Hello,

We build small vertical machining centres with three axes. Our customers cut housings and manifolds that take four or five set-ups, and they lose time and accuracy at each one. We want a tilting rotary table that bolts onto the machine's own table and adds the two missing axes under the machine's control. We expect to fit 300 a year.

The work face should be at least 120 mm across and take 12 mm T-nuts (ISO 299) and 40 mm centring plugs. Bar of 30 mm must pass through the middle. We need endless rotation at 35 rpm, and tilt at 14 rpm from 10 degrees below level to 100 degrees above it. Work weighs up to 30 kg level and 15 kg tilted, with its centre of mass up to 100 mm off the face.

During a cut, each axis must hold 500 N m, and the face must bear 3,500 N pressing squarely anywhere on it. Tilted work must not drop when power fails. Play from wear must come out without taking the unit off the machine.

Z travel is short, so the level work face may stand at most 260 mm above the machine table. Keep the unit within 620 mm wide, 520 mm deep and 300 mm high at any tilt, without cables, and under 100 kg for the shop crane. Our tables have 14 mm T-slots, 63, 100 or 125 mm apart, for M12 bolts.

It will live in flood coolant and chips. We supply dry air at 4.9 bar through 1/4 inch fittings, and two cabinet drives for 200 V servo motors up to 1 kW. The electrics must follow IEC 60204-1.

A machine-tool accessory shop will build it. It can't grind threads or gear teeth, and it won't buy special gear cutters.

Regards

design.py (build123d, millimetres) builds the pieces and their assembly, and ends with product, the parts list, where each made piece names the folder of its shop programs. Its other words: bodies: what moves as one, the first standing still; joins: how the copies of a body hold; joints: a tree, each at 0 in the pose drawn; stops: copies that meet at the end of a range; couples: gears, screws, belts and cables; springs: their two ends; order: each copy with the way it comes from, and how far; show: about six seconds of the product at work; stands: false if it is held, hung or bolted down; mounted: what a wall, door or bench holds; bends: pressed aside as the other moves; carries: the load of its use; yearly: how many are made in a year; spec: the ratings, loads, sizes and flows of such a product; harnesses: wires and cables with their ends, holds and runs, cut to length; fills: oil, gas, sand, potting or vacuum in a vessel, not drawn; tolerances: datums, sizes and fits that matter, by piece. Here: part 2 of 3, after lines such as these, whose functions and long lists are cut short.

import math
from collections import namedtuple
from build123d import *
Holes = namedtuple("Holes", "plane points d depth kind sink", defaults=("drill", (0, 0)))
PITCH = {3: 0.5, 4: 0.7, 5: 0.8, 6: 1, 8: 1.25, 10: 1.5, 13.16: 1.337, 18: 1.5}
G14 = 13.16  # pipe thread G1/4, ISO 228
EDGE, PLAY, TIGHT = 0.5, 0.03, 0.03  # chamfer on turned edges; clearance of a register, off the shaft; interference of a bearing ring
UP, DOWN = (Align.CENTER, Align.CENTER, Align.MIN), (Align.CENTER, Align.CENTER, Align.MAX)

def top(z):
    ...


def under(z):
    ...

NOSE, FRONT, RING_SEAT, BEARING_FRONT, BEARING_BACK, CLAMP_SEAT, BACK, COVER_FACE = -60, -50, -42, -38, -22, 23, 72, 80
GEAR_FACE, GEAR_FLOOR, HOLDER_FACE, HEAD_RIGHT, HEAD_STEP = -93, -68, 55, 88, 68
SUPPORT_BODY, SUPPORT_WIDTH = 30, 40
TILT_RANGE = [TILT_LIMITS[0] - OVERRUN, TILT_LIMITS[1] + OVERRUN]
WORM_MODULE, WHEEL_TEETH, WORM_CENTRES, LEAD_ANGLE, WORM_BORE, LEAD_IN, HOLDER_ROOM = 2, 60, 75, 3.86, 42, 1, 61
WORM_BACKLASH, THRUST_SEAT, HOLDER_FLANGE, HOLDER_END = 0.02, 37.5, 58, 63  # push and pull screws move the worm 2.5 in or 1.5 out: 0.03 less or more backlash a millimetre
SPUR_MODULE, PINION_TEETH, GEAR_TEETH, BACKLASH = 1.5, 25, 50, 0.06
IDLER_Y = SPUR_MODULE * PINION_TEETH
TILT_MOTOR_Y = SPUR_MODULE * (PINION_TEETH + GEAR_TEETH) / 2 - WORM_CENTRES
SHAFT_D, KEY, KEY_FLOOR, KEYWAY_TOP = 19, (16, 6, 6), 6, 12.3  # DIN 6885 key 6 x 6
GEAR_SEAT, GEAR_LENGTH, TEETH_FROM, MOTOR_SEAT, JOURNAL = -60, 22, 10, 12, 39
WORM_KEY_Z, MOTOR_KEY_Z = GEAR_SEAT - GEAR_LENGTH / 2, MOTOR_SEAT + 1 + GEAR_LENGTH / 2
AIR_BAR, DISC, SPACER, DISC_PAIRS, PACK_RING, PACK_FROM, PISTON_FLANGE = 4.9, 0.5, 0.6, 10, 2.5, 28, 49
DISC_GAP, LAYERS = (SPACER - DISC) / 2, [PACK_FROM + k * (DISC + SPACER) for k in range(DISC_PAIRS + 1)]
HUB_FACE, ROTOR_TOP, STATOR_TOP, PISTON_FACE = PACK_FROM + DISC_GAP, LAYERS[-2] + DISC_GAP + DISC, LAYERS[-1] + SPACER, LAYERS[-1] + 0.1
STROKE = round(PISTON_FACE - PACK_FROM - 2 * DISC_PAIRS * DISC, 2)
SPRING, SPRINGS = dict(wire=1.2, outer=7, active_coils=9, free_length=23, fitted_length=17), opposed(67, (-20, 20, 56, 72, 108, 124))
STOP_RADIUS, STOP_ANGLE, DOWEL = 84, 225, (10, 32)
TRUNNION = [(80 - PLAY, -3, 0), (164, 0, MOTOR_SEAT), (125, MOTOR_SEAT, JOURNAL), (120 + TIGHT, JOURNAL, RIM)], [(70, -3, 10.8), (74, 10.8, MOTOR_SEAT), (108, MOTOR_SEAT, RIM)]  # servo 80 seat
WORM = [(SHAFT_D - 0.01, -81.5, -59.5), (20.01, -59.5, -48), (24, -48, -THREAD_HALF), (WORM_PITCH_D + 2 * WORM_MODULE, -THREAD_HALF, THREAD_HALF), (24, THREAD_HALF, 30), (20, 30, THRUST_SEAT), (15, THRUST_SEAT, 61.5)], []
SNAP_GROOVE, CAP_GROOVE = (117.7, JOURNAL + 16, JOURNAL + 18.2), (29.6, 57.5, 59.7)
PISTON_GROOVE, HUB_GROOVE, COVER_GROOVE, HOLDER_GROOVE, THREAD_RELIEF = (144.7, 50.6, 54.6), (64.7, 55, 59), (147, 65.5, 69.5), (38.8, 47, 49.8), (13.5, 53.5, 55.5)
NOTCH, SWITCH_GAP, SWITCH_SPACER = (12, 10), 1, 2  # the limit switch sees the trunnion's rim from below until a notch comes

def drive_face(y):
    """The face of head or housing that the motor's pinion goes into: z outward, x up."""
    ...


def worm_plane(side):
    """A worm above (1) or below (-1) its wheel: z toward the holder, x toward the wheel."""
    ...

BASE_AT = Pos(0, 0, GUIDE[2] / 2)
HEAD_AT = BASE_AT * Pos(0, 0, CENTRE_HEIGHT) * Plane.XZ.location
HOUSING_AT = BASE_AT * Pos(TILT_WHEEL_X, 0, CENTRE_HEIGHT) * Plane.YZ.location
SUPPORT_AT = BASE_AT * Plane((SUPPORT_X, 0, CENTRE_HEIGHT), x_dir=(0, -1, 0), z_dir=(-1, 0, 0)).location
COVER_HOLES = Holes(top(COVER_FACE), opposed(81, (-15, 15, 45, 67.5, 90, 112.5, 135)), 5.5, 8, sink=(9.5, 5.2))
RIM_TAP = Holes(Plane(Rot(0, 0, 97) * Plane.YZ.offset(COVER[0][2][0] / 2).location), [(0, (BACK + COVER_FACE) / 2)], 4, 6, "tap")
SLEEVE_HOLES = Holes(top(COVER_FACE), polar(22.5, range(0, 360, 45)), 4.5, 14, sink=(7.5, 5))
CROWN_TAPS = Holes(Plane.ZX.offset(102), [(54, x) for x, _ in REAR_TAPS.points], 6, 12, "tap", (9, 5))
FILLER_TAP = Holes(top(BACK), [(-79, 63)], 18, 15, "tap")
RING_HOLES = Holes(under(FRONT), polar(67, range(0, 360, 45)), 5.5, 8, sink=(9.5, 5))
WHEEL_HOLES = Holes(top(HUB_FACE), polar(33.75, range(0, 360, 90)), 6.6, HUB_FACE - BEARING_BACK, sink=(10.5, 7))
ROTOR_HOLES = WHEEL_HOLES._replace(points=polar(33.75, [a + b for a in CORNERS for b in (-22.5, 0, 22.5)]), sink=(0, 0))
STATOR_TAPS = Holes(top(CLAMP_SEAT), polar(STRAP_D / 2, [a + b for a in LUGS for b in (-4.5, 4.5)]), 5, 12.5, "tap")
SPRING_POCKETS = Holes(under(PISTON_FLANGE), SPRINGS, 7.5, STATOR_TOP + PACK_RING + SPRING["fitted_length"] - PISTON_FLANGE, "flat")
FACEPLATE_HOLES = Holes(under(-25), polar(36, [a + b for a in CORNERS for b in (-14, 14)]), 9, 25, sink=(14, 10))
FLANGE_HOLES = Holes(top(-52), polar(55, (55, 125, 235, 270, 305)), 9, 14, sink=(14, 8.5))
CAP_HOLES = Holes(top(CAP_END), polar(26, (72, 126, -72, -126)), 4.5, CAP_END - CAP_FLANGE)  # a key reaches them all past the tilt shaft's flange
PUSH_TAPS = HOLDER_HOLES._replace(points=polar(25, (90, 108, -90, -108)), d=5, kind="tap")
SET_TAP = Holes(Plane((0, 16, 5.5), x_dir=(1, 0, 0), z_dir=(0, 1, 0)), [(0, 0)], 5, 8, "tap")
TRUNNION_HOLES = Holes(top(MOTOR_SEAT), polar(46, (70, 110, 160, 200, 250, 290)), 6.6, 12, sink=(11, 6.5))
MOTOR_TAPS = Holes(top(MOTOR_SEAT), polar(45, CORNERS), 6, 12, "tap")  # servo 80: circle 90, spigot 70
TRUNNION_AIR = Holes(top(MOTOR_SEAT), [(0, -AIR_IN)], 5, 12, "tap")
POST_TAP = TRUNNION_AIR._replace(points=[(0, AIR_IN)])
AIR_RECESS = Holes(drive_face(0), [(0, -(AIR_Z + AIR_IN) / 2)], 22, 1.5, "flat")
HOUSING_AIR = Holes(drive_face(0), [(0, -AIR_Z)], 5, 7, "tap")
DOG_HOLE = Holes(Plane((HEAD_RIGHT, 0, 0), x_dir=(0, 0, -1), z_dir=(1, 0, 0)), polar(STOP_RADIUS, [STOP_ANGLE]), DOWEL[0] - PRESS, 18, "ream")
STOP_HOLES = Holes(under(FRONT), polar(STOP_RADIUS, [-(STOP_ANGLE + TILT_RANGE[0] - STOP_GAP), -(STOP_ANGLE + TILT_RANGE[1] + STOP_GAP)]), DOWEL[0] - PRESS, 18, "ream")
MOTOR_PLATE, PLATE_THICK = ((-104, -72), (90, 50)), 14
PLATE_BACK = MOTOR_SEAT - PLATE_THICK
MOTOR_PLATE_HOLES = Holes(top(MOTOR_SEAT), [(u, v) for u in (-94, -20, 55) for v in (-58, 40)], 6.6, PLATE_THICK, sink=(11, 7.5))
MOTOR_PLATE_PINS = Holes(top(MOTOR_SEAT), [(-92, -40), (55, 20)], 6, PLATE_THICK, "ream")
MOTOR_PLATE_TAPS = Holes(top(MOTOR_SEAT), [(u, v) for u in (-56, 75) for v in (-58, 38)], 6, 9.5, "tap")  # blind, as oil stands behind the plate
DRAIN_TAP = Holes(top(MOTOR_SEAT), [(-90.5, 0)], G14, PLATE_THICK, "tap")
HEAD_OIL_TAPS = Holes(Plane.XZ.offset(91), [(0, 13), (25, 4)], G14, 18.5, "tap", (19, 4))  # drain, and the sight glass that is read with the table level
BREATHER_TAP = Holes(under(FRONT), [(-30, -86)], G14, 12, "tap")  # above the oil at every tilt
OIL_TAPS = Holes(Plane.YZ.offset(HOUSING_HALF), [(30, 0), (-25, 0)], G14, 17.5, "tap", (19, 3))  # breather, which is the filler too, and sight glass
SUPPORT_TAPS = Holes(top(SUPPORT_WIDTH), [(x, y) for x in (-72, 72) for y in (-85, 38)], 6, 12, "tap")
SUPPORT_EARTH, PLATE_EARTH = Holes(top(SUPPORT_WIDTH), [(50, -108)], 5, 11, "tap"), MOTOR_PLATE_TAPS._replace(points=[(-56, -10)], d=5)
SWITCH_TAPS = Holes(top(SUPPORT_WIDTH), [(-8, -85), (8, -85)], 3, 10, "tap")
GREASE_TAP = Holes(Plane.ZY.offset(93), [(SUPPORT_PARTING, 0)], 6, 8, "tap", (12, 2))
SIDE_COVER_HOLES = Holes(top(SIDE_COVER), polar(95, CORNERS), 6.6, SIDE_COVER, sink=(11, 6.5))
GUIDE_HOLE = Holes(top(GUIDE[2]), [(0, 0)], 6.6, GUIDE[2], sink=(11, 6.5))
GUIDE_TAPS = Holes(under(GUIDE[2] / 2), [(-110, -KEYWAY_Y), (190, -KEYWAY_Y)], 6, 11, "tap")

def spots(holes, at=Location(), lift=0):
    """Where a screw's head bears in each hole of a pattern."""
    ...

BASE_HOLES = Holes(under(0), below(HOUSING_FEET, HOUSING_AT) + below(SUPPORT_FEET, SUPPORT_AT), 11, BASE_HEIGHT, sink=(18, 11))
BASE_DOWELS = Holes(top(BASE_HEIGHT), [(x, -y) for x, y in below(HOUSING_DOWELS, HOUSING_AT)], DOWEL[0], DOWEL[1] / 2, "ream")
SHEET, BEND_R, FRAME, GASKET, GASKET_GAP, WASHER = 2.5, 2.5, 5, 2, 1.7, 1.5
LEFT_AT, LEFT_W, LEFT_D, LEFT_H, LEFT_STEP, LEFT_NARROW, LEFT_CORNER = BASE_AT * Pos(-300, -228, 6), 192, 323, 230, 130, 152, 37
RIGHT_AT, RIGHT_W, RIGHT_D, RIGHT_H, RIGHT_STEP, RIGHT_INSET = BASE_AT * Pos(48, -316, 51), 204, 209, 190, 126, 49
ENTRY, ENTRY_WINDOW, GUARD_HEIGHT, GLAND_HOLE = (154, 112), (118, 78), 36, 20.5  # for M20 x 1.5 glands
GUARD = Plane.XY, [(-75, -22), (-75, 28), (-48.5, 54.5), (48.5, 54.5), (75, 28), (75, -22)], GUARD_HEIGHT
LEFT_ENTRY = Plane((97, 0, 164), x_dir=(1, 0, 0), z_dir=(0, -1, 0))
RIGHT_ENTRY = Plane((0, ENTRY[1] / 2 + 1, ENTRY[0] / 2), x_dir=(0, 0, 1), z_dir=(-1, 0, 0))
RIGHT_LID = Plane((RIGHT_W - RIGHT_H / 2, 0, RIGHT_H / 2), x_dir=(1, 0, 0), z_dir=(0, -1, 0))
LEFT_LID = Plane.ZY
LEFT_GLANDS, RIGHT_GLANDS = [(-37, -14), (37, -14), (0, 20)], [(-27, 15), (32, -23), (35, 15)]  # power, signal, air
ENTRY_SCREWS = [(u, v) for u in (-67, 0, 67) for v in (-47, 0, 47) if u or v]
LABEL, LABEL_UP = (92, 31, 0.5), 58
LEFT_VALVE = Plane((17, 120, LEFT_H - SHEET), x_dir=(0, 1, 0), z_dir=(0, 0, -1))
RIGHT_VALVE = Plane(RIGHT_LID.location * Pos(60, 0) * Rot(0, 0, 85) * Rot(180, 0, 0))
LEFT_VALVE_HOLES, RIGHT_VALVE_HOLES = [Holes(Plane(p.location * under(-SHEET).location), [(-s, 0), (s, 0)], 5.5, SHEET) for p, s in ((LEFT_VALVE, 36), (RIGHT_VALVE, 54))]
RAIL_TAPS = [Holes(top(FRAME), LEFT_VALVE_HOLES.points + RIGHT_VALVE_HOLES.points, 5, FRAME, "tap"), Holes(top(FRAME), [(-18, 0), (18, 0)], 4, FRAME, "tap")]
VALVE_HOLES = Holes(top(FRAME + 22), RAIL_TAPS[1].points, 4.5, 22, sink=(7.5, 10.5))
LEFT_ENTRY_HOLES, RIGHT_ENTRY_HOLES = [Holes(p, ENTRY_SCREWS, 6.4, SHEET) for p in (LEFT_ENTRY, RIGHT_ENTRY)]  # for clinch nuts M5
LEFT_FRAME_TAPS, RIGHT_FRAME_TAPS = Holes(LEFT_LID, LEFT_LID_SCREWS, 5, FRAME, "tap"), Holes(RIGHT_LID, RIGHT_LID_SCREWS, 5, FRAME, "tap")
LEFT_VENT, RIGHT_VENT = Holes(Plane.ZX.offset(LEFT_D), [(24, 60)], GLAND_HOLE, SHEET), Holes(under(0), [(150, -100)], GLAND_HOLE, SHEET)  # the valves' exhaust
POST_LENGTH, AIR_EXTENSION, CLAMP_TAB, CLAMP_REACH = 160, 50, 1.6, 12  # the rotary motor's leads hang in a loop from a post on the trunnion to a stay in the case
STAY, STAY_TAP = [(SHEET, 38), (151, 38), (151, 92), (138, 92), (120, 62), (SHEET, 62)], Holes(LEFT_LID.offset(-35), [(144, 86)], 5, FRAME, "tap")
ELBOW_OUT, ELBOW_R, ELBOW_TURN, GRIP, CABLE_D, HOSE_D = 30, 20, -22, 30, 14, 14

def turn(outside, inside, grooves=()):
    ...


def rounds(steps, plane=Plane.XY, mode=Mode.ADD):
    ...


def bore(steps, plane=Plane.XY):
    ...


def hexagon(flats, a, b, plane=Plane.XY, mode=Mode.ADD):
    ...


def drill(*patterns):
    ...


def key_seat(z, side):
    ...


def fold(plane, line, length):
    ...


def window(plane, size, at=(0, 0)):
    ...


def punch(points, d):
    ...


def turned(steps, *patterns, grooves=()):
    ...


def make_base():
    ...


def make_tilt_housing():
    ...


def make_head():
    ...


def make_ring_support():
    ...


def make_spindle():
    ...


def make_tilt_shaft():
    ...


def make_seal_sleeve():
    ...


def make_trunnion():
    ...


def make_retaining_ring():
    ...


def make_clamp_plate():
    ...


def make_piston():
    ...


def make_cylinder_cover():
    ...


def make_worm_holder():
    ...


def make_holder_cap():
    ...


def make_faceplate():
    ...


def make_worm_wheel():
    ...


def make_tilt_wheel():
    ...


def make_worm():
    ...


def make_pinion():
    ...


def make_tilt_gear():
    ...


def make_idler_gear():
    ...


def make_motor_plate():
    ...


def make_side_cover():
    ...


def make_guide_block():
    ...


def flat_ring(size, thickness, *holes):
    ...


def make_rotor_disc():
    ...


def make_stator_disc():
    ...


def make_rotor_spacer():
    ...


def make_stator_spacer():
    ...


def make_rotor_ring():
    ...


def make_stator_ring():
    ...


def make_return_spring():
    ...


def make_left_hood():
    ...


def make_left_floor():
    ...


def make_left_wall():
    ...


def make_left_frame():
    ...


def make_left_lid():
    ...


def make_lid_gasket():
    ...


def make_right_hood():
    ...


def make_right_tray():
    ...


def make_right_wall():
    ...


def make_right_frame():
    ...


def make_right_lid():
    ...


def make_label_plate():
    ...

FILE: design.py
def entry_plate(glands, thickness=SHEET):
    with BuildPart() as plate:
        with BuildSketch():
            RectangleRounded(*ENTRY, 3)
            punch(ENTRY_SCREWS, 5.5)
            punch(glands, GLAND_HOLE)
        extrude(amount=thickness)
    return plate.part


def make_left_entry_plate():
    return entry_plate(LEFT_GLANDS)


def make_right_entry_plate():
    return entry_plate(RIGHT_GLANDS)


def make_entry_gasket():
    with BuildPart() as gasket:
        add(entry_plate(RIGHT_GLANDS, GASKET))
        window(Plane.XY, ENTRY_WINDOW)
    return gasket.part


def make_guard():
    with BuildPart() as guard:
        fold(*GUARD)
        fillet(guard.edges().filter_by(Axis.X).group_by(Axis.Y)[0].group_by(Axis.Z)[-1], 5)
    return guard.part


def make_cable_stay():
    with BuildPart() as stay:
        with BuildSketch(STAY_TAP.plane) as shape:
            Polygon(*STAY, align=None)
            fillet(shape.vertices().filter_by(lambda v: v.X > FRAME), 3)
        extrude(amount=-FRAME)
        drill(STAY_TAP)
    return stay.part


def make_valve_rail():
    with BuildPart() as rail:
        with BuildSketch():
            RectangleRounded(124, 18, 2)
        extrude(amount=FRAME)
        drill(*RAIL_TAPS)
    return rail.part


# ---- bought parts
def cap_screw(d, length):
    head, key = {3: (5.5, 2.5), 4: (7, 3), 5: (8.5, 4), 6: (10, 5), 8: (13, 6), 10: (16, 8)}[d]
    with BuildPart() as screw:
        rounds([(d, -length, 0), (head, 0, d)])
        hexagon(key, d / 2, d, mode=Mode.SUBTRACT)
    return screw.part


def make_button_screw():
    with BuildPart() as screw:
        with BuildSketch(Plane.XZ):
            with BuildLine():
                Polyline((1.9, 2.75), (0, 2.75), (0, -12), (2.5, -12), (2.5, 0), (4.75, 0), (4.75, 0.4))
                RadiusArc((1.9, 2.75), (4.75, 0.4), 5)
            make_face()
        revolve()
        hexagon(3, 0.8, 3, mode=Mode.SUBTRACT)
    return screw.part


def socket_plug(steps, key):
    with BuildPart() as plug:
        rounds(steps)
        hexagon(key, steps[-1][2] - 2.5, steps[-1][2], mode=Mode.SUBTRACT)
    return plug.part


def dowel(d, length):
    return turned(([(d + 0.01, 0, length)], []))  # m6


def diamond_pin(holes, length):
    """The second of two locating pins: its upper half bears only across the line to the first."""
    (u0, v0), (u1, v1) = holes.points
    with BuildPart() as pin:
        turn([(holes.d + 0.01, 0, length / 2), (holes.d - PLAY, length / 2, length)], [])
        with BuildSketch(top(length / 2).rotated((0, 0, math.degrees(math.atan2(v1 - v0, u1 - u0))))):
            Circle(holes.d)
            Polygon(*[(u * holes.d, v * holes.d) for u, v in ((0.4, 0), (0, 0.7), (-0.4, 0), (0, -0.7))], mode=Mode.SUBTRACT)
        extrude(amount=length / 2, mode=Mode.SUBTRACT)
    return pin.part


def hex_nut(d, flats, a, b):
    with BuildPart() as nut:
        hexagon(flats, a, b)
        bore([(d, a, b)])
    return nut.part


def hex_post(length, *bores):
    with BuildPart() as post:
        rounds([(5, -7, 0)])
        hexagon(8, 0, length)
        bore([(5, length - 12, length), *bores])
    return post.part


def vent(d, flats):
    """A one-way valve under a cap."""
    with BuildPart() as valve:
        rounds([(d, -9, 0), (flats, 5, 14)])
        hexagon(flats, 0, 5)
        bore([(d / 2, -9, 9)])
    return valve.part


def bearing(d, outer, width):
    """The inner ring, and the outer ring with the rolling elements."""
    race = d + 0.32 * (outer - d)
    return flat_ring((race, d), width), flat_ring((outer, race + 0.1), width)


def shaft_seal(d, outer, width):
    """ISO 6194 lip seal, with its closed side on z = 0."""
    r, rim = d / 2, outer / 2
    with BuildPart() as seal:
        with BuildSketch(Plane.XZ):
            Polygon((r + 0.3, 0), (rim, 0), (rim, width), (rim - 2, width), (rim - 2, 2), (r + 2, 2), (r + 2, width - 1), (r - 0.2, width - 2), align=None)
        revolve()
    return seal.part


def o_ring(d, cord):
    return Torus((d + cord) / 2, cord / 2)


def make_lock_nut():
    with BuildPart() as nut:
        rounds([(20, 0, 1), (25, 1, 5)])
        bore([(15, 0, 5)])
        with PolarLocations(12.5, 4):
            Box(4, 4, 10, mode=Mode.SUBTRACT)
    return nut.part


def make_clinch_nut():
    with BuildPart() as nut:
        rounds([(6.4, -0.9, 0), (8.7, 0, 2)])
        bore([(5, -0.9, 2)])
    return nut.part


def make_snap_ring():
    with BuildPart() as ring:
        add(flat_ring((SNAP_GROOVE[0] + 8, SNAP_GROOVE[0]), 2))
        with Locations((SNAP_GROOVE[0] / 2, 0)):
            Box(12, 8, 6, mode=Mode.SUBTRACT)
    return ring.part


def make_key():
    with BuildPart() as key:
        with BuildSketch(Plane((KEY_FLOOR, 0, 0), x_dir=(0, 0, 1), z_dir=(1, 0, 0))):
            SlotOverall(*KEY[:2])
        extrude(amount=KEY[2])
    return key.part


MOTOR_LENGTHS, ENCODER_CAP = (120, 155), 20  # the tilt motor has a holding brake


def servo_motor(length):
    with BuildPart() as motor:
        Box(80, 80, length - ENCODER_CAP, align=DOWN)
        Cylinder(52, length, align=DOWN, mode=Mode.INTERSECT)
        with Locations((0, 0, -8)), GridLocations(72, 72, 2, 2):
            Box(20, 20, length, align=DOWN, mode=Mode.SUBTRACT)
        rounds([(70 - PLAY, 0, 3), (64, -length, ENCODER_CAP - length)])
        bore([(SHAFT_D + 0.1, -20, 3)])
        drill(Holes(Plane.XY, MOTOR_TAPS.points, 6.6, 8))
    return motor.part


def make_motor_shaft():
    with BuildPart() as shaft:
        rounds([(SHAFT_D, -20, 35)])
        key_seat(MOTOR_KEY_Z, 1)
    return shaft.part


def cord_grip(plane):
    """The nut of a cable gland, with the bush that squeezes the cable."""
    rounds([(27, 0, 6), (31, 14, 24), (24, 24, GRIP)], plane)
    with Locations(*[plane * Rot(0, 0, a) * Pos(15.5, 0, 19) * Rot(0, 0, 45) for a in range(0, 360, 12)]):
        Box(0.8, 0.8, 10, mode=Mode.SUBTRACT)
    hexagon(31, 6, 14, plane)
    bore([(15, 0, 14), (CABLE_D, 14, GRIP)], plane)


def make_straight_gland():
    with BuildPart() as gland:
        rounds([(20, -8, 0), (32, 0, 3), (29, 3, 8)])
        bore([(15, -8, 8)])
        cord_grip(top(8))
    return gland.part


ELBOW_END = Plane((0, -ELBOW_R, ELBOW_OUT), x_dir=(1, 0, 0), z_dir=(0, -1, 0))


def make_elbow_gland():
    with BuildPart() as gland:
        rounds([(20, -8, 0), (32, 0, 4), (26, 4, ELBOW_OUT - ELBOW_R)])
        bore([(15, -8, ELBOW_OUT - ELBOW_R)])
        revolve(gland.faces().sort_by(Axis.Z)[-1], Axis((0, -ELBOW_R, ELBOW_OUT - ELBOW_R), (1, 0, 0)), 90)
        cord_grip(ELBOW_END)
    return gland.part


BULKHEAD_IN, BULKHEAD_OUT, TAIL_LENGTH = -16, 18, 19
AIR_ELBOW_END = Plane((0, -21, 19), x_dir=(1, 0, 0), z_dir=(0, -1, 0))


def make_bulkhead():
    with BuildPart() as union:
        rounds([(12, BULKHEAD_IN, -9), (20, -9, 0), (20, 7, BULKHEAD_OUT)])
        hexagon(23, 0, 7)
        bore([(4, BULKHEAD_IN, 5), (G14, 5, BULKHEAD_OUT)])
    return union.part


def make_air_elbow():
    with BuildPart() as elbow:
        with Locations((0, -6, 19)):
            Box(20, 30, 20)
        chamfer(elbow.edges().filter_by(Axis.Y), 2)
        rounds([(G14, -9, 0), (15, 0, 9)])
        bore([(8, -9, 24)])
        bore([(7, -21, -11), (G14, -11, 0)], AIR_ELBOW_END)
    return elbow.part


def make_hose_tail():
    with BuildPart() as tail:
        rounds([(G14, -9, 0), (15, 0, 6), (20, 14, TAIL_LENGTH)])
        hexagon(17, 6, 14)
        bore([(7, -9, TAIL_LENGTH)])
    return tail.part


FITTING_LENGTH = 16


def make_tube_fitting():
    with BuildPart() as fitting:
        rounds([(5, -4, 0), (9, 0, FITTING_LENGTH)])
        bore([(2.5, -4, 4), (4, 4, FITTING_LENGTH)])
    return fitting.part


VALVE_PORTS = [(-8, 0, FRAME + 28), (8, 0, FRAME + 28)]  # supply and clamp
SWITCH_PORT = Plane((-30, 0, FRAME + 13), x_dir=(0, 1, 0), z_dir=(-1, 0, 0))


def make_solenoid_valve():
    with BuildPart() as valve:
        with Locations((0, 0, FRAME)):
            Box(60, 18, 22, align=UP)
        with Locations((45, 0, FRAME + 4)):
            Box(30, 18, 18, align=UP)
        with Locations(*VALVE_PORTS):
            Cylinder(4.5, 6, align=DOWN)
            Cylinder(2, 14, align=DOWN, mode=Mode.SUBTRACT)
        bore([(5, -6, 0)], SWITCH_PORT)
        drill(VALVE_HOLES)
    return valve.part


def make_pressure_switch():
    with BuildPart() as switch:
        rounds([(5, -4, 0), (15, 6, 28)])
        hexagon(14, 0, 6)
    return switch.part


LIMIT_SWITCH, SWITCH_FACE = (26, 40, 12), -TRUNNION[0][-1][0] / 2 - SWITCH_GAP
LIMIT_HOLES = Holes(top(LIMIT_SWITCH[2]), SWITCH_TAPS.points, 3.4, LIMIT_SWITCH[2])


def make_limit_switch():
    with BuildPart() as switch:
        with Locations((0, SWITCH_FACE)):
            Box(*LIMIT_SWITCH, align=(Align.CENTER, Align.MAX, Align.MIN))
        chamfer(switch.edges().filter_by(Axis.Z).group_by(Axis.Y)[-1], 7)
        drill(LIMIT_HOLES)
    return switch.part


def make_grease_nipple():
    with BuildPart() as nipple:
        rounds([(6, -5, 0), (4.5, 3, 7), (6.5, 7, 10)])
        hexagon(8, 0, 3)
    return nipple.part


def round_plug(d):
    """Boot, cable clamp, shell and coupling ring; the cable comes in at the origin."""
    with BuildPart() as plug:
        Cone(9, 0.27 * d, 34, align=UP)
        rounds([(0.66 * d, 34, 54), (0.78 * d, 54, 62), (0.72 * d, 62, 78), (0.92 * d, 78, 86), (d, 86, 100)])
        bore([(0.8 * d, 92, 100)])
        with Locations((0, 0, 41)):
            Box(0.84 * d, 12, 11)
        with Locations(Plane.XZ), Locations((-0.35 * d, 41), (0.35 * d, 41)):
            Cylinder(2.5, 22)
    return plug.part


CLIP_HEIGHT = 5


def make_cable_clip():
    with BuildPart() as clip:
        Box(19, 19, 1.5, align=UP)
        with Locations(Plane.YZ.shift_origin((0, 0, CLIP_HEIGHT))):
            Cylinder(4, 8)
            Cylinder(2.5, 8, mode=Mode.SUBTRACT)
    return clip.part


def p_clamp(d):
    """A cushioned loop along x, with its tab on z = 0."""
    with BuildPart() as clamp:
        with BuildSketch(Plane.YZ):
            with Locations((-5.5, 0)):
                Rectangle(CLAMP_REACH + 5.5, CLAMP_TAB, align=Align.MIN)
            with Locations((CLAMP_REACH, CLAMP_TAB + d / 2)):
                Circle(CLAMP_TAB + d / 2)
                Circle(d / 2, mode=Mode.SUBTRACT)
        extrude(amount=6, both=True)
        bore([(5.3, 0, CLAMP_TAB)])
    return clamp.part


def make_cable_tie():
    inside = 3 * CABLE_D + 2
    with BuildPart() as tie:
        with BuildSketch():
            SlotOverall(inside + 3, CABLE_D + 3.7, rotation=90)
            with Locations((0, inside / 2 + 3)):
                Rectangle(9, 6)
            SlotOverall(inside, CABLE_D + 0.7, rotation=90, mode=Mode.SUBTRACT)
        extrude(amount=3.8, both=True)
    return tie.part


# ---- places: in each pair the rotary axis comes first, then the tilt axis
AXES = [HEAD_AT, HOUSING_AT]
WORMS = [at * worm_plane(side).location for at, side in zip(AXES, (1, -1))]
DRIVES = [HEAD_AT * drive_face(0).location, HOUSING_AT * drive_face(TILT_MOTOR_Y).offset(-PLATE_BACK).location]
SWITCH_AT = SUPPORT_AT * Pos(0, 0, SUPPORT_WIDTH + SHEET + SWITCH_SPACER)
MOTORS = [at * under(MOTOR_SEAT).location for at in DRIVES]
WORM_GEARS = [at * Rot(0, 0, 180) * under(GEAR_SEAT).location for at in WORMS]
PINIONS = [at * Pos(0, 0, MOTOR_SEAT + 1) for at in MOTORS] + WORM_GEARS[:1]
IDLER_AT = PINIONS[0] * Pos(IDLER_Y, 0)
FACEPLATE_AT, SIDE_COVER_AT = HEAD_AT * Pos(0, 0, NOSE), HOUSING_AT * Pos(0, 0, BACK)
ENTRIES = [LEFT_AT * LEFT_ENTRY.location, RIGHT_AT * RIGHT_ENTRY.offset(GASKET_GAP).location]
INLETS = [[at * Pos(u, v, SHEET) for u, v in holes] for at, holes in zip(ENTRIES, (LEFT_GLANDS, RIGHT_GLANDS))]
ELBOWS = [INLETS[0][0], INLETS[0][1] * Rot(0, 0, ELBOW_TURN)]
AIR_ELBOW_AT = INLETS[0][2] * Pos(0, 0, BULKHEAD_OUT)
HOSE_TAILS = [AIR_ELBOW_AT * AIR_ELBOW_END.location, INLETS[1][2] * Pos(0, 0, BULKHEAD_OUT)]
VALVES = [LEFT_AT * LEFT_VALVE.location, RIGHT_AT * RIGHT_VALVE.location]
FITTINGS = spots(TRUNNION_AIR, DRIVES[0], AIR_EXTENSION) + spots(HOUSING_AIR, HOUSING_AT)
EARTHS = spots(SUPPORT_EARTH, SUPPORT_AT, SHEET) + spots(PLATE_EARTH, DRIVES[1], SHEET)
STUD_FOOT, BONDS = 0.8, {  # pairs of earth studs, on a plate or lid and on its case's floor; the wire leaves along x
    "left entry": (ENTRIES[0] * Pos(0, -14) * Rot(180, 0, 90), LEFT_AT * Pos(140, 28, SHEET) * Rot(0, 0, 180)),
    "left lid": (LEFT_AT * LEFT_LID.offset(GASKET_GAP).location * Pos(120, 40) * Rot(180, 0, 180), LEFT_AT * Pos(70, 21, SHEET) * Rot(0, 0, 180)),
    "right entry": (ENTRIES[1] * Pos(-30, -22) * Rot(180, 0, 180), RIGHT_AT * Pos(55, 35, SHEET) * Rot(0, 0, 180)),
    "right lid": (RIGHT_AT * RIGHT_LID.location * Pos(18, -58) * Rot(180, 0, 180), RIGHT_AT * Pos(127, 38, SHEET) * Rot(0, 0, 180))}
STUDS = [at for pair in BONDS.values() for at in pair]
LEAD_D, LOOP_ENDS = {"Power": 6.5, "Encoder": 4.5}, [spots(POST_TAP, DRIVES[0], POST_LENGTH + CLAMP_TAB)[0] * Rot(0, 0, -150), spots(STAY_TAP, LEFT_AT, CLAMP_TAB)[0]]
CLAMPS = {"Power": [at * Rot(0, 180, 0) for at in LOOP_ENDS], "Encoder": LOOP_ENDS}
PLUG_D = {"Power": 44, "Signal": 54}
PLUGS = {kind: [Pos(x, y, PLUG_D[kind] / 2) * Rot(0, 0, heading) * Plane.YZ.location for x, y, heading in places]
         for kind, places in (("Power", [(-399, -112, 82), (-362, -155, 82)]), ("Signal", [(-432, -118, 100), (-500, -25, 125)]))}
TIE_AT = Pos(-293, -334, 59) * Rot(0, 0, 190) * Plane.YZ.location
CLIPS = [LEFT_AT * Pos(100, 60, LEFT_H - SHEET) * Rot(180, 0, -90), RIGHT_AT * Pos(70, 33, RIGHT_H - SHEET) * Rot(180, 0, 0), LEFT_AT * Pos(135, 150, SHEET) * Rot(0, 0, 90)]
BUTTONS = {"left valve": spots(LEFT_VALVE_HOLES, LEFT_AT), "right valve": spots(RIGHT_VALVE_HOLES, RIGHT_AT),
           "left entry": spots(LEFT_ENTRY_HOLES, LEFT_AT, SHEET), "right entry": spots(RIGHT_ENTRY_HOLES, RIGHT_AT, SHEET + GASKET_GAP),
           "left lid": spots(LEFT_FRAME_TAPS, LEFT_AT, SHEET + GASKET_GAP), "right lid": spots(RIGHT_FRAME_TAPS, RIGHT_AT, SHEET)}


def each(places, piece, *heights):
    return [at * Pos(0, 0, z) * piece for at in places for z in heights or [0]]


def into(holes, places, piece, lift=0):
    return [spot * piece for at in places for spot in spots(holes, at, lift)]


def middle(groove):
    return (groove[1] + groove[2]) / 2


if __name__ == "__main__":
    main, thrust, radial, support = bearing(80, 120, 16), bearing(15, 32, 18), bearing(20, 42, 12), bearing(120, 150, 16)
    m4, m5, m6_short, m6, m8 = cap_screw(4, 16), cap_screw(5, 12), cap_screw(6, 12), cap_screw(6, 16), cap_screw(8, 16)
    large_pin, key, oil_plug, motor_shaft = dowel(*DOWEL), make_key(), socket_plug([(G14, -12, 0), (18, 0, 3)], 6), make_motor_shaft()
    gland_nut, lock_washer, vents = hex_nut(20, 24, -4, 0), flat_ring((10, 5.3), WASHER), spots(LEFT_VENT, LEFT_AT) + spots(RIGHT_VENT, RIGHT_AT)
    plate_pins, base_pins = spots(MOTOR_PLATE_PINS, DRIVES[1], -PLATE_THICK - 12), spots(BASE_DOWELS, BASE_AT, -BASE_DOWELS.depth)
    case_screws = spots(SUPPORT_TAPS, SUPPORT_AT, SHEET) + spots(MOTOR_PLATE_TAPS, DRIVES[1], SHEET)
    buttons = sum(BUTTONS.values(), [])
    assembly = Compound(children=[
        BASE_AT * make_base(),  # Base-1
        HOUSING_AT * make_tilt_housing(),  # Tilt housing-1
        SUPPORT_AT * make_ring_support(),  # Ring support-1
        HEAD_AT * make_head(),  # Head-1
        HEAD_AT * make_spindle(),  # Spindle-1
        HEAD_AT * make_seal_sleeve(),  # Seal sleeve-1
        FACEPLATE_AT * make_faceplate(),  # Faceplate-1
        HOUSING_AT * make_tilt_shaft(),  # Tilt shaft-1
        DRIVES[0] * make_trunnion(),  # Trunnion-1
        DRIVES[1] * make_motor_plate(),  # Motor plate-1
        SIDE_COVER_AT * make_side_cover(),  # Side cover-1
        *each(spots(GUIDE_TAPS, BASE_AT), make_guide_block()),  # Guide block
        *each(AXES, main[0], BEARING_FRONT),  # Main bearing inner
        *each(AXES, main[1], BEARING_FRONT),  # Main bearing outer
        *each(AXES, make_retaining_ring()),  # Retaining ring
        *each(AXES, o_ring(120, 2), RING_SEAT + 0.75),  # Ring O-ring
        *each(AXES, shaft_seal(90, 110, 8), FRONT),  # Front seal
        HEAD_AT * make_worm_wheel(),  # Worm wheel-1
        HOUSING_AT * make_tilt_wheel(),  # Tilt wheel-1
        *each(AXES, make_clamp_plate()),  # Clamp plate
        *each(AXES, make_rotor_disc(), *[z + DISC_GAP for z in LAYERS[:-1]]),  # Rotor disc
        *each(AXES, make_rotor_spacer(), *[z + DISC_GAP + DISC for z in LAYERS[:-2]]),  # Rotor spacer
        *each(AXES, make_rotor_ring(), ROTOR_TOP),  # Rotor ring
        *each(AXES, make_stator_disc(), *[z + SPACER for z in LAYERS[:-1]]),  # Stator disc
        *each(AXES, make_stator_spacer(), *LAYERS),  # Stator spacer
        *each(AXES, make_stator_ring(), STATOR_TOP),  # Stator ring
        *into(SPRING_POCKETS, AXES, make_return_spring(), -SPRING_POCKETS.depth),  # Return spring
        *each(AXES, make_piston()),  # Piston
        *each(AXES, make_cylinder_cover()),  # Cylinder cover
        *each(AXES, o_ring(144, 3), middle(PISTON_GROOVE)),  # Piston O-ring
        *each(AXES, o_ring(147, 3), middle(COVER_GROOVE)),  # Cover O-ring
        *each(AXES, o_ring(64, 3), middle(HUB_GROOVE)),  # Hub O-ring
        *each([at * under(COVER_FACE).location for at in AXES], shaft_seal(55, 72, 8)),  # Rear seal
        *each(WORMS, make_worm()),  # Worm
        *each(WORMS, make_worm_holder()),  # Worm holder
        *each(WORMS, make_holder_cap()),  # Holder cap
        *into(PUSH_TAPS, WORMS, socket_plug([(5, -10, 0)], 2.5), HOLDER_FACE + 10 - HOLDER_END),  # Push screw
        *each(WORMS, o_ring(38.5, 2), middle(HOLDER_GROOVE)),  # Holder O-ring
        *each(WORMS, o_ring(29.5, 1.5), middle(CAP_GROOVE)),  # Cap O-ring
        *each(WORMS, thrust[0], THRUST_SEAT),  # Thrust bearing inner
        *each(WORMS, thrust[1], THRUST_SEAT),  # Thrust bearing outer
        *each(WORMS, radial[0], GEAR_SEAT),  # Worm bearing inner
        *each(WORMS, radial[1], GEAR_SEAT),  # Worm bearing outer
        *each(WORMS, make_lock_nut(), THREAD_RELIEF[2]),  # Lock nut
        *each(PINIONS, make_pinion()),  # Pinion
        WORM_GEARS[1] * make_tilt_gear(),  # Tilt gear-1
        WORM_GEARS[1] * Pos(0, 0, GEAR_LENGTH) * flat_ring((25, 6.4), 2),  # Gear washer-1
        WORM_GEARS[1] * Pos(0, 0, GEAR_LENGTH + 2) * m6_short,  # Gear screw-1
        IDLER_AT * make_idler_gear(),  # Idler gear-1
        IDLER_AT * Pos(0, 0, 8) * flat_ring((14, 10 + PLAY), 15),  # Needle bearing-1
        IDLER_AT * Pos(0, 0, 3) * large_pin,  # Idler pin-1
        MOTORS[0] * servo_motor(MOTOR_LENGTHS[0]),  # Servo motor-1
        MOTORS[1] * servo_motor(MOTOR_LENGTHS[1]),  # Brake motor-1
        MOTORS[0] * motor_shaft,  # Motor shaft-1
        MOTORS[1] * motor_shaft,  # Brake motor shaft-1
        *each(MOTORS, o_ring(70, 1.5), 0.6),  # Motor O-ring
        *each(MOTORS, key, MOTOR_KEY_Z),  # Motor key
        *each(WORM_GEARS, key, GEAR_LENGTH / 2),  # Worm key
        DRIVES[0] * Pos(0, 0, JOURNAL) * support[0],  # Support bearing inner-1
        DRIVES[0] * Pos(0, 0, JOURNAL) * support[1],  # Support bearing outer-1
        DRIVES[0] * Pos(0, 0, SNAP_GROOVE[1] + 0.1) * make_snap_ring(),  # Snap ring-1
        SUPPORT_AT * shaft_seal(125, 150, 12),  # Support seal-1
        *into(GREASE_TAP, [SUPPORT_AT], make_grease_nipple()),  # Grease nipple
        plate_pins[0] * dowel(6, 24),  # Plate dowel-1
        plate_pins[1] * diamond_pin(MOTOR_PLATE_PINS, 24),  # Plate diamond pin-1
        *each(spots(DOG_HOLE, HEAD_AT) + spots(STOP_HOLES, HOUSING_AT), large_pin, -DOG_HOLE.depth),  # Stop pin
        base_pins[0] * large_pin,  # Base dowel-1
        base_pins[1] * diamond_pin(BASE_DOWELS, DOWEL[1]),  # Base diamond pin-1
        *into(BASE_HOLES, [BASE_AT], cap_screw(10, 30)),  # Base screw
        *into(GUIDE_HOLE, spots(GUIDE_TAPS, BASE_AT), m6_short),  # Guide screw
        *into(COVER_HOLES, AXES, m5),  # Cover screw
        *into(RING_HOLES, AXES, m5),  # Ring screw
        *into(WHEEL_HOLES, AXES, cap_screw(6, 55)),  # Wheel screw
        *into(ROTOR_HOLES, AXES, cap_screw(6, 75), ROTOR_TOP + PACK_RING - HUB_FACE),  # Rotor screw
        *into(STATOR_TAPS, AXES, cap_screw(5, 30), STATOR_TOP + PACK_RING - CLAMP_SEAT),  # Stator screw
        *into(SLEEVE_HOLES, [HEAD_AT], m4),  # Sleeve screw
        *into(CAP_HOLES, WORMS, cap_screw(4, 20)),  # Holder screw
        *into(FACEPLATE_HOLES, [FACEPLATE_AT], cap_screw(8, 25)),  # Faceplate screw
        *into(FLANGE_HOLES, [HOUSING_AT], m8),  # Flange screw
        *into(TRUNNION_HOLES, DRIVES[:1], m6),  # Trunnion screw
        *into(MOTOR_PLATE_HOLES, DRIVES[1:], m6),  # Plate screw
        *into(MOTOR_TAPS, DRIVES, m6, 8),  # Motor screw
        *into(SIDE_COVER_HOLES, [SIDE_COVER_AT], m6),  # Side screw
        *each(case_screws, flat_ring((12, 6.4), 1.6)),  # Case washer
        *each(case_screws, m6_short, 1.6),  # Case screw
        *into(SET_TAP, PINIONS, socket_plug([(5, -6, 0)], 2.5), -0.5),  # Set screw
        *into(CROWN_TAPS, [HEAD_AT], socket_plug([(6, -5, 0)], 3)),  # Crown plug
        *into(RIM_TAP, AXES, socket_plug([(4, -4, 0)], 2), -0.3),  # Rim plug
        *into(FILLER_TAP, [HEAD_AT], socket_plug([(18, -10, 0)], 8), -2.5),  # Filler plug
        spots(HEAD_OIL_TAPS, HEAD_AT)[0] * oil_plug,  # Drain plug-1
        *into(DRAIN_TAP, DRIVES[1:], oil_plug),  # Oil plug
        *each(spots(BREATHER_TAP, HEAD_AT) + spots(OIL_TAPS, HOUSING_AT)[:1], vent(G14, 15)),  # Breather
        *each([spots(HEAD_OIL_TAPS, HEAD_AT)[1], spots(OIL_TAPS, HOUSING_AT)[1]], turned(([(G14, -9, 0), (18, 0, 6)], []))),  # Sight glass
        LEFT_AT * make_left_hood(),  # Left hood-1
        LEFT_AT * make_left_floor(),  # Left floor-1
        LEFT_AT * make_left_wall(),  # Left wall-1
        LEFT_AT * make_left_frame(),  # Left frame-1
        LEFT_AT * make_cable_stay(),  # Cable stay-1
        LEFT_AT * LEFT_LID.location * make_lid_gasket(),  # Lid gasket-1
        LEFT_AT * LEFT_LID.offset(GASKET_GAP).location * make_left_lid(),  # Left lid-1
        RIGHT_AT * make_right_hood(),  # Right hood-1
        RIGHT_AT * make_right_tray(),  # Right tray-1
        RIGHT_AT * make_right_wall(),  # Right wall-1
        RIGHT_AT * make_right_frame(),  # Right frame-1
        RIGHT_AT * make_right_lid(),  # Right lid-1
        RIGHT_AT * RIGHT_LID.location * Pos(0, LABEL_UP, SHEET) * make_label_plate(),  # Label plate-1
        RIGHT_AT * RIGHT_ENTRY.location * make_entry_gasket(),  # Entry gasket-1
        ENTRIES[0] * make_left_entry_plate(),  # Left entry plate-1
        ENTRIES[1] * make_right_entry_plate(),  # Right entry plate-1
        *each(ENTRIES, make_guard(), SHEET),  # Guard
        *each([at * under(-SHEET).location for at in spots(LEFT_ENTRY_HOLES, LEFT_AT) + spots(RIGHT_ENTRY_HOLES, RIGHT_AT)], make_clinch_nut()),  # Clinch nut
        *each(buttons, flat_ring((12, 5.2), WASHER)),  # Sealing washer
        *each(buttons, make_button_screw(), WASHER),  # Button screw
        *each(ELBOWS, make_elbow_gland()),  # Elbow gland
        *each(INLETS[1][:2], make_straight_gland()),  # Straight gland
        *each([holes[2] for holes in INLETS], make_bulkhead()),  # Bulkhead union
        *each(vents, vent(20, 24)),  # Exhaust vent
        *each(INLETS[0] + INLETS[1] + vents, gland_nut, -SHEET),  # Gland nut
        AIR_ELBOW_AT * make_air_elbow(),  # Air elbow-1
        *each(HOSE_TAILS, make_hose_tail()),  # Hose tail
        *into(TRUNNION_AIR, DRIVES[:1], hex_post(AIR_EXTENSION, (2.5, -7, AIR_EXTENSION))),  # Air extension
        *each(FITTINGS, make_tube_fitting()),  # Tube fitting
        *into(AIR_RECESS, [HEAD_AT], o_ring(18, 2), -0.75),  # Port O-ring
        *each(VALVES, make_valve_rail()),  # Valve rail
        *each(VALVES, make_solenoid_valve()),  # Solenoid valve
        *each([at * SWITCH_PORT.location for at in VALVES], make_pressure_switch()),  # Pressure switch
        *into(VALVE_HOLES, VALVES, m4),  # Valve screw
        *each(EARTHS, lock_washer),  # Earth washer
        *each(EARTHS, m5, WASHER),  # Earth screw
        *each(STUDS, turned(([(6.2, 0, STUD_FOOT), (5, STUD_FOOT, 12)], []))),  # Earth stud
        *each(STUDS, lock_washer, STUD_FOOT),  # Stud washer
        *each(STUDS, hex_nut(5, 8, 0, 4.7), STUD_FOOT + WASHER),  # Stud nut
        *into(SWITCH_TAPS, [SUPPORT_AT], flat_ring((8, 3.2), SWITCH_SPACER), SHEET),  # Switch spacer
        SWITCH_AT * make_limit_switch(),  # Limit switch-1
        *into(LIMIT_HOLES, [SWITCH_AT], cap_screw(3, 25)),  # Switch screw
        *into(POST_TAP, DRIVES[:1], hex_post(POST_LENGTH)),  # Cable post
        *each(CLAMPS["Power"], p_clamp(LEAD_D["Power"])),  # Power clamp
        *each(CLAMPS["Encoder"], p_clamp(LEAD_D["Encoder"])),  # Encoder clamp
        *each(LOOP_ENDS, m5, CLAMP_TAB),  # Loop screw
        *each(CLIPS, make_cable_clip()),  # Cable clip
        *each(PLUGS["Power"], round_plug(PLUG_D["Power"])),  # Power plug
        *each(PLUGS["Signal"], round_plug(PLUG_D["Signal"])),  # Signal plug
        TIE_AT * make_cable_tie(),  # Cable tie-1
    ])


# ---- the product
X, Y, Z = Vector(1, 0, 0), Vector(0, 1, 0), Vector(0, 0, 1)
CREAM, IRON, ALMG3, C45 = "#dedbcb paint", "cast iron GJL-300", "aluminium 5754-H111", "steel C45"
MADE = {
    (IRON, "#45474a paint"): ["Base", "Ring support"], (IRON, CREAM): ["Tilt housing"], (IRON, "#77797f paint"): ["Head"],
    ("alloy steel 42CrMo4", "steel"): ["Spindle", "Tilt shaft", "Seal sleeve"],
    (C45, "steel"): ["Faceplate", "Trunnion", "Retaining ring", "Clamp plate", "Cylinder cover", "Worm holder", "Holder cap"],
    (C45, "blackened steel"): ["Guide block"],
    ("bronze CuSn12", "bronze"): ["Worm wheel", "Tilt wheel"],
    ("nitriding steel 31CrMoV9", "steel"): ["Worm", "Pinion", "Tilt gear", "Idler gear"],
    ("aluminium 6061-T6", "aluminium"): ["Piston", "Motor plate"], ("aluminium 6061-T6", CREAM): ["Side cover"],
    ("spring steel", "steel"): ["Rotor disc", "Stator disc", "Rotor spacer", "Stator spacer", "Rotor ring", "Stator ring", "Return spring"],
    (ALMG3, CREAM): ["Left hood", "Left floor", "Left wall", "Left lid", "Right hood", "Right tray", "Right wall", "Right lid", "Left entry plate", "Right entry plate", "Guard",
                     "Left frame", "Right frame", "Cable stay"],
    ("mild steel S235", "zinc steel"): ["Valve rail"],
    ("rubber NBR", "black rubber"): ["Lid gasket", "Entry gasket"], ("stainless steel 304", "stainless steel"): ["Label plate"]}
# Tightening, in N m: rotor screws 15, wheel 8, stator 9, flange 38; ring screws only 4 and holder screws 1.5, as they draw a flange across a gap
SCREWS = {
    "ISO4762 M3x25": ["Switch screw"], "ISO4762 M4x16": ["Sleeve screw", "Valve screw"], "ISO4762 M4x20": ["Holder screw"],
    "ISO4762 M5x12": ["Cover screw", "Ring screw", "Earth screw", "Loop screw"], "ISO4762 M5x30": ["Stator screw"],
    "ISO4762 M6x12": ["Gear screw", "Guide screw", "Case screw"], "ISO4762 M6x16": ["Trunnion screw", "Plate screw", "Motor screw", "Side screw"],
    "ISO4762 M6x55": ["Wheel screw"], "ISO4762 M6x75": ["Rotor screw"], "ISO4762 M8x16": ["Flange screw"], "ISO4762 M8x25": ["Faceplate screw"], "ISO4762 M10x30": ["Base screw"],
    "ISO4026 M4x4": ["Rim plug"], "ISO4026 M5x6": ["Set screw"], "ISO4026 M5x10": ["Push screw"], "ISO4026 M6x5": ["Crown plug"]}
STANDARD = {
    "ORING 144x3": ["Piston O-ring"], "ORING 147x3": ["Cover O-ring"], "ORING 64x3": ["Hub O-ring"], "ORING 38.5x2": ["Holder O-ring"], "ORING 70x1.5": ["Motor O-ring"],
    "ORING 18x2": ["Port O-ring"], "ORING 29.5x1.5": ["Cap O-ring"], "ORING 120x2": ["Ring O-ring"],
    "CLINCH M5": ["Clinch nut"], "ISO4032 M5": ["Stud nut"], "ISO7089 M6": ["Case washer"], "BEARING 6004": ["Worm bearing inner", "Worm bearing outer"]}
PINS = {"dowel pin ISO 8734 6 x 24": ["Plate dowel"], "dowel pin ISO 8734 10 x 32": ["Idler pin", "Stop pin", "Base dowel"],
        "diamond locating pin 6 x 24": ["Plate diamond pin"], "diamond locating pin 10 x 32": ["Base diamond pin"]}


def point(at, *xyz):
    return (at * Pos(*xyz)).position


def way(at, *xyz):
    return point(at, *xyz) - at.position


def thread(male, d, pitch, a, b, plane=Plane.XY):
    return {"male": male, "d": d, "pitch": pitch, "from": plane.offset(a).origin, "to": plane.offset(b).origin}


def unit(name, material="steel", finish=None, *threads, **more):
    return {"bought": name, "material": material, "finish": finish or material, "threads": list(threads), **more}

MOTOR = "AC servo motor 80 mm flange 200 V 750 W 2.4 N m 3000 rpm with batteryless multi-turn absolute encoder, thermal protector and shaft seal"
BRAKE_MOTOR = MOTOR + ", and spring-applied holding brake 24 V 10 W 2.4 N m"
PIPE_END, GLAND_END, M5_END = thread(True, G14, PITCH[G14], 0, -9), thread(True, 20, 1.5, 0, -8), thread(True, 5, 0.8, 0, -4)
POST_END = thread(True, 5, 0.8, 0, -7)
PIECES = {
    **{name: {"folder": name.lower().replace(" ", "_"), "material": material, "finish": finish} for (material, finish), names in MADE.items() for name in names},
    **{name: {"bought": size, "finish": "blackened steel"} for size, names in SCREWS.items() for name in names},
    **{name: {"bought": size} for size, names in STANDARD.items() for name in names},
    **{name: unit(f"hardened {size}", "bearing steel 100Cr6", "steel") for size, names in PINS.items() for name in names},
    **{f"{name} bearing {ring}": unit(kind) for ring in ("inner", "outer") for name, kind in (
        ("Main", "crossed roller bearing 80 x 120 x 16"), ("Thrust", "matched angular contact bearing pair 15 x 32 x 18"), ("Support", "cylindrical roller bearing NU1824, 120 x 150 x 16"))},
    **{f"{name} seal": unit(f"rotary shaft seal {size}", "rubber NBR", "black rubber") for name, size in (("Front", "90 x 110 x 8"), ("Rear", "55 x 72 x 8"), ("Support", "125 x 150 x 12"))},
    "Servo motor": unit(MOTOR, "aluminium", "black paint", grams=2300), "Motor shaft": unit(MOTOR),
    "Brake motor": unit(BRAKE_MOTOR, "aluminium", "black paint", grams=3000), "Brake motor shaft": unit(BRAKE_MOTOR),
    "Motor key": unit("parallel key DIN 6885 A 6 x 6 x 16"), "Worm key": unit("parallel key DIN 6885 A 6 x 6 x 16"),
    "Needle bearing": unit("needle roller bearing HK1015, 10 x 14 x 15"), "Gear washer": unit("shaft end washer 6.4 x 25 x 2"),
    "Snap ring": unit("circlip for shafts SW 120", "spring steel", "blackened steel", flexible=True),
    **{name: unit("serrated lock washer DIN 6798 A 5.3") for name in ("Earth washer", "Stud washer")},
    "Earth stud": unit("weld stud ISO 13918 PT M5 x 12, AlMg3", "aluminium", None, thread(True, 5, 0.8, STUD_FOOT, 12)),
    "Cable post": unit(f"hexagon spacer M5 x {POST_LENGTH} male-female", "steel", "zinc steel", POST_END, thread(False, 5, 0.8, POST_LENGTH, POST_LENGTH - 12)),
    "Air extension": unit(f"extension nipple M5 x {AIR_EXTENSION}", "brass", "nickel", POST_END, thread(False, 5, 0.8, AIR_EXTENSION, AIR_EXTENSION - 12)),
    **{f"{name} clamp": unit(f"cable P-clip for {d} mm, M5", "PA6", "black plastic") for name, d in LEAD_D.items()},
    "Limit switch": unit("inductive proximity switch 24 V PNP, 2 mm, 40 x 26 x 12, with M8 socket", "PBT-GF30", "black plastic", grams=25),
    "Switch spacer": unit("spacer 3.2 x 8 x 2", "brass", "nickel"),
    "Breather": unit("gearbox breather G1/4 with spring valve, opens at 0.1 bar", "brass", None, PIPE_END),
    "Exhaust vent": unit("exhaust silencer M20x1.5 with non-return flap, opens at 0.01 bar", "brass", "nickel", GLAND_END),
    "Lock nut": unit("bearing lock nut KM2 M15x1", "steel", None, thread(False, 15, 1, 0, 5)),
    **{name: unit("screw plug DIN 908 G1/4 with seal", "steel", "blackened steel", thread(True, G14, PITCH[G14], 0, -12)) for name in ("Oil plug", "Drain plug")},
    "Filler plug": unit("pipe plug DIN 906 M18x1.5", "steel", "blackened steel", thread(True, 18, 1.5, 0, -10)),
    "Sight glass": unit("oil sight glass G1/4 with seal", "brass", None, PIPE_END),
    "Button screw": {"bought": "ISO7380 M5x12", "finish": "stainless steel"},
    "Grease nipple": unit("grease nipple DIN 71412 M6", "steel", "zinc steel", thread(True, 6, 1, 0, -5)),
    "Power plug": unit("round plug MIL-DTL-5015 shell 24 with cable clamp", "aluminium", "#45443a paint", grams=130),
    "Signal plug": unit("round plug MIL-DTL-5015 shell 32 with cable clamp", "aluminium", "#45443a paint", grams=190),
    "Cable clip": unit("self-adhesive cable clip 5", "PA6", "white plastic"), "Cable tie": unit("cable tie 7.6 x 200", "PA6", "black plastic"),
    "Sealing washer": unit("bonded sealing washer M5, 5.2 x 12 x 1.5", "steel", "black rubber"),
    "Elbow gland": unit("90 degree cable gland M20x1.5 with mesh grip", "aluminium", None, GLAND_END),
    "Straight gland": unit("cable gland M20x1.5 with mesh grip", "aluminium", None, GLAND_END),
    "Gland nut": unit("gland lock nut M20x1.5", "brass", "nickel", thread(False, 20, 1.5, -4, 0)),
    "Bulkhead union": unit("bulkhead union G1/4 to push-in 4", "brass", None, thread(True, 20, 1.5, 0, -9), thread(False, G14, PITCH[G14], BULKHEAD_OUT, 5)),
    "Air elbow": unit("street elbow G1/4", "steel", "zinc steel", PIPE_END, thread(False, G14, PITCH[G14], 0, -11, AIR_ELBOW_END)),
    "Hose tail": unit("push-on hose fitting G1/4", "brass", None, PIPE_END),
    "Tube fitting": unit("push-in fitting M5 for tube 4", "brass", "nickel", M5_END),
    "Solenoid valve": unit("3/2 solenoid valve 24 V 1 W with silencer and push-in 4 ports", "aluminium", None, thread(False, 5, 0.8, 0, -6, SWITCH_PORT), grams=90),
    "Pressure switch": unit("pressure switch M5 24 V with two outputs, set to 4.5 and 0.25 bar", "brass", None, M5_END, grams=30)}
PIECES["Worm"]["threads"] = [thread(True, 15, 1, WORM[0][-1][2], THREAD_RELIEF[2])]
PIECES["Rotor disc"]["flexible"] = PIECES["Stator disc"]["flexible"] = True

NAMES, CASTINGS, CARRIERS = ("rotary", "tilt"), ("Head-1", "Tilt housing-1"), ("head", "frame")
STUD_SHEETS = {"Left entry plate": [1], "Left floor": [2, 4], "Left lid": [3], "Right entry plate": [5], "Right tray": [6, 8], "Right lid": [7]}
WHEELS, SERVOS, SERVO_SHAFTS = ("Worm wheel-1", "Tilt wheel-1"), ("Servo motor-1", "Brake motor-1"), ("Motor shaft-1", "Brake motor shaft-1")


def copies(name, count, n=1):
    """The n-th set of so many copies."""
    return [f"{name}-{k + 1}" for k in range(count * (n - 1), count * n)]


def of(n, *names):
    return [f"{name}-{n}" for name in names]


def put(names, side=None, travel=40, **more):
    step = {"put": [names] if isinstance(names, str) else names}
    return {**step, **more} if side is None else {**step, "from": side, "travel": travel, **more}


def group(name, *steps):
    return {"group": name, "steps": list(steps)}


def button_steps(where, side):
    numbers = [k + 1 for k, name in enumerate(name for name, places in BUTTONS.items() for _ in places) if name == where]
    return [put([f"{name}-{k}" for k in numbers], side, 15) for name in ("Sealing washer", "Button screw")]


def on_shaft(n):
    """What turns with the shaft of an axis."""
    counts = ("Wheel screw", 4), ("Rotor screw", 12), ("Rotor disc", DISC_PAIRS), ("Rotor spacer", DISC_PAIRS - 1)
    return [WHEELS[n - 1], *of(n, "Main bearing inner", "Rotor ring")] + [copy for name, count in counts for copy in copies(name, count, n)]


def axis_bodies(n):
    name, gear = NAMES[n - 1], of(3, "Pinion", "Set screw") if n == 1 else of(1, "Tilt gear", "Gear washer", "Gear screw")
    return {f"{name} worm": of(n, "Worm", "Thrust bearing inner", "Worm bearing inner", "Lock nut", "Worm key") + gear,
            f"{name} motor": [SERVO_SHAFTS[n - 1], *of(n, "Motor key", "Pinion", "Set screw")], f"{name} piston": of(n, "Piston", "Piston O-ring")}


def axis_joints(n):
    name, on, along = NAMES[n - 1], CARRIERS[n - 1], way(AXES[n - 1], 1, 0, 0)
    turns = {"range": [a * WHEEL_TEETH * GEAR_TEETH / PINION_TEETH for a in TILT_RANGE]} if n == 2 else {}
    return [{"name": f"{name} motor", "type": "hinge", "on": on, "moves": f"{name} motor", "at": MOTORS[n - 1].position, "axis": along, **turns},
            {"name": f"{name} worm", "type": "hinge", "on": on, "moves": f"{name} worm", "at": WORMS[n - 1].position, "axis": along},
            {"name": f"{name} clamp", "type": "slide", "on": on, "moves": f"{name} piston", "at": point(AXES[n - 1], 0, 0, PISTON_FACE), "axis": way(AXES[n - 1], 0, 0, -1), "range": [0, STROKE]}]


def axis_joins(n):
    pairs = [of(n, "Front seal", "Retaining ring"), of(n, "Rear seal", "Cylinder cover"), of(n, "Worm bearing inner", "Worm")]
    return [[*pair, "press"] for pair in pairs]


def bench_steps(n):
    """The worm cartridge, piston, cover and motor of an axis are built aside."""
    back, along, up = way(AXES[n - 1], 0, 0, 1), way(AXES[n - 1], 1, 0, 0), way(WORM_GEARS[n - 1], 1, 0, 0)
    pinion = [put("Pinion-3", -along), put("Set screw-3", way(PINIONS[2], 0, 1, 0))] if n == 1 else []
    return [
        group(f"worm {n}", put(f"Worm-{n}"), put(f"Worm holder-{n}", along), put(of(n, "Thrust bearing inner", "Thrust bearing outer"), along),
              put(f"Lock nut-{n}", along), put(f"Holder O-ring-{n}", -along, 150), put(copies("Push screw", 4, n), along),
              put(of(n, "Worm bearing inner", "Worm bearing outer"), -along), put(f"Worm key-{n}", up), *pinion),
        group(f"cap {n}", put(f"Holder cap-{n}"), put(f"Cap O-ring-{n}", -along)),
        group(f"piston {n}", put(f"Piston-{n}"), put(f"Piston O-ring-{n}", back), put(copies("Return spring", len(SPRINGS), n), -back)),  # grease keeps the springs in their pockets
        group(f"cover {n}", put(f"Cylinder cover-{n}"), put(of(n, "Cover O-ring", "Hub O-ring"), -back), put(f"Rear seal-{n}", back),
              put(f"Rim plug-{n}", way(AXES[n - 1], *RIM_TAP.plane.z_dir))),
        group(f"motor {n}", put([SERVOS[n - 1], SERVO_SHAFTS[n - 1]]), put(f"Motor O-ring-{n}", along), put(f"Motor key-{n}", Z),
              put(f"Pinion-{n}", along), put(f"Set screw-{n}", way(PINIONS[n - 1], 0, 1, 0)))]


def bearing_steps(n):
    """The wheel goes in aslant, before its shaft, and is swung down so that its throat closes round the worm."""
    at, side = AXES[n - 1], (1, -1)[n - 1]
    back, along = way(at, 0, 0, 1), way(at, 1, 0, 0)
    return [put(CASTINGS[n - 1]), put(f"@worm {n}", along, 190), put(f"@cap {n}", along, 50), put(copies("Holder screw", 4, n), along, 50),
            *[put(names, -back) for names in (of(n, "Main bearing inner", "Main bearing outer"), *of(n, "Ring O-ring", "Retaining ring"), copies("Ring screw", 8, n), f"Front seal-{n}")],
            put(WHEELS[n - 1], turn={"at": point(at, 0, side * WORM_CENTRES, 10), "axis": along, "angle": -22 * side}, path=[way(at, 0, -2 * side, 1), 110 * back])]
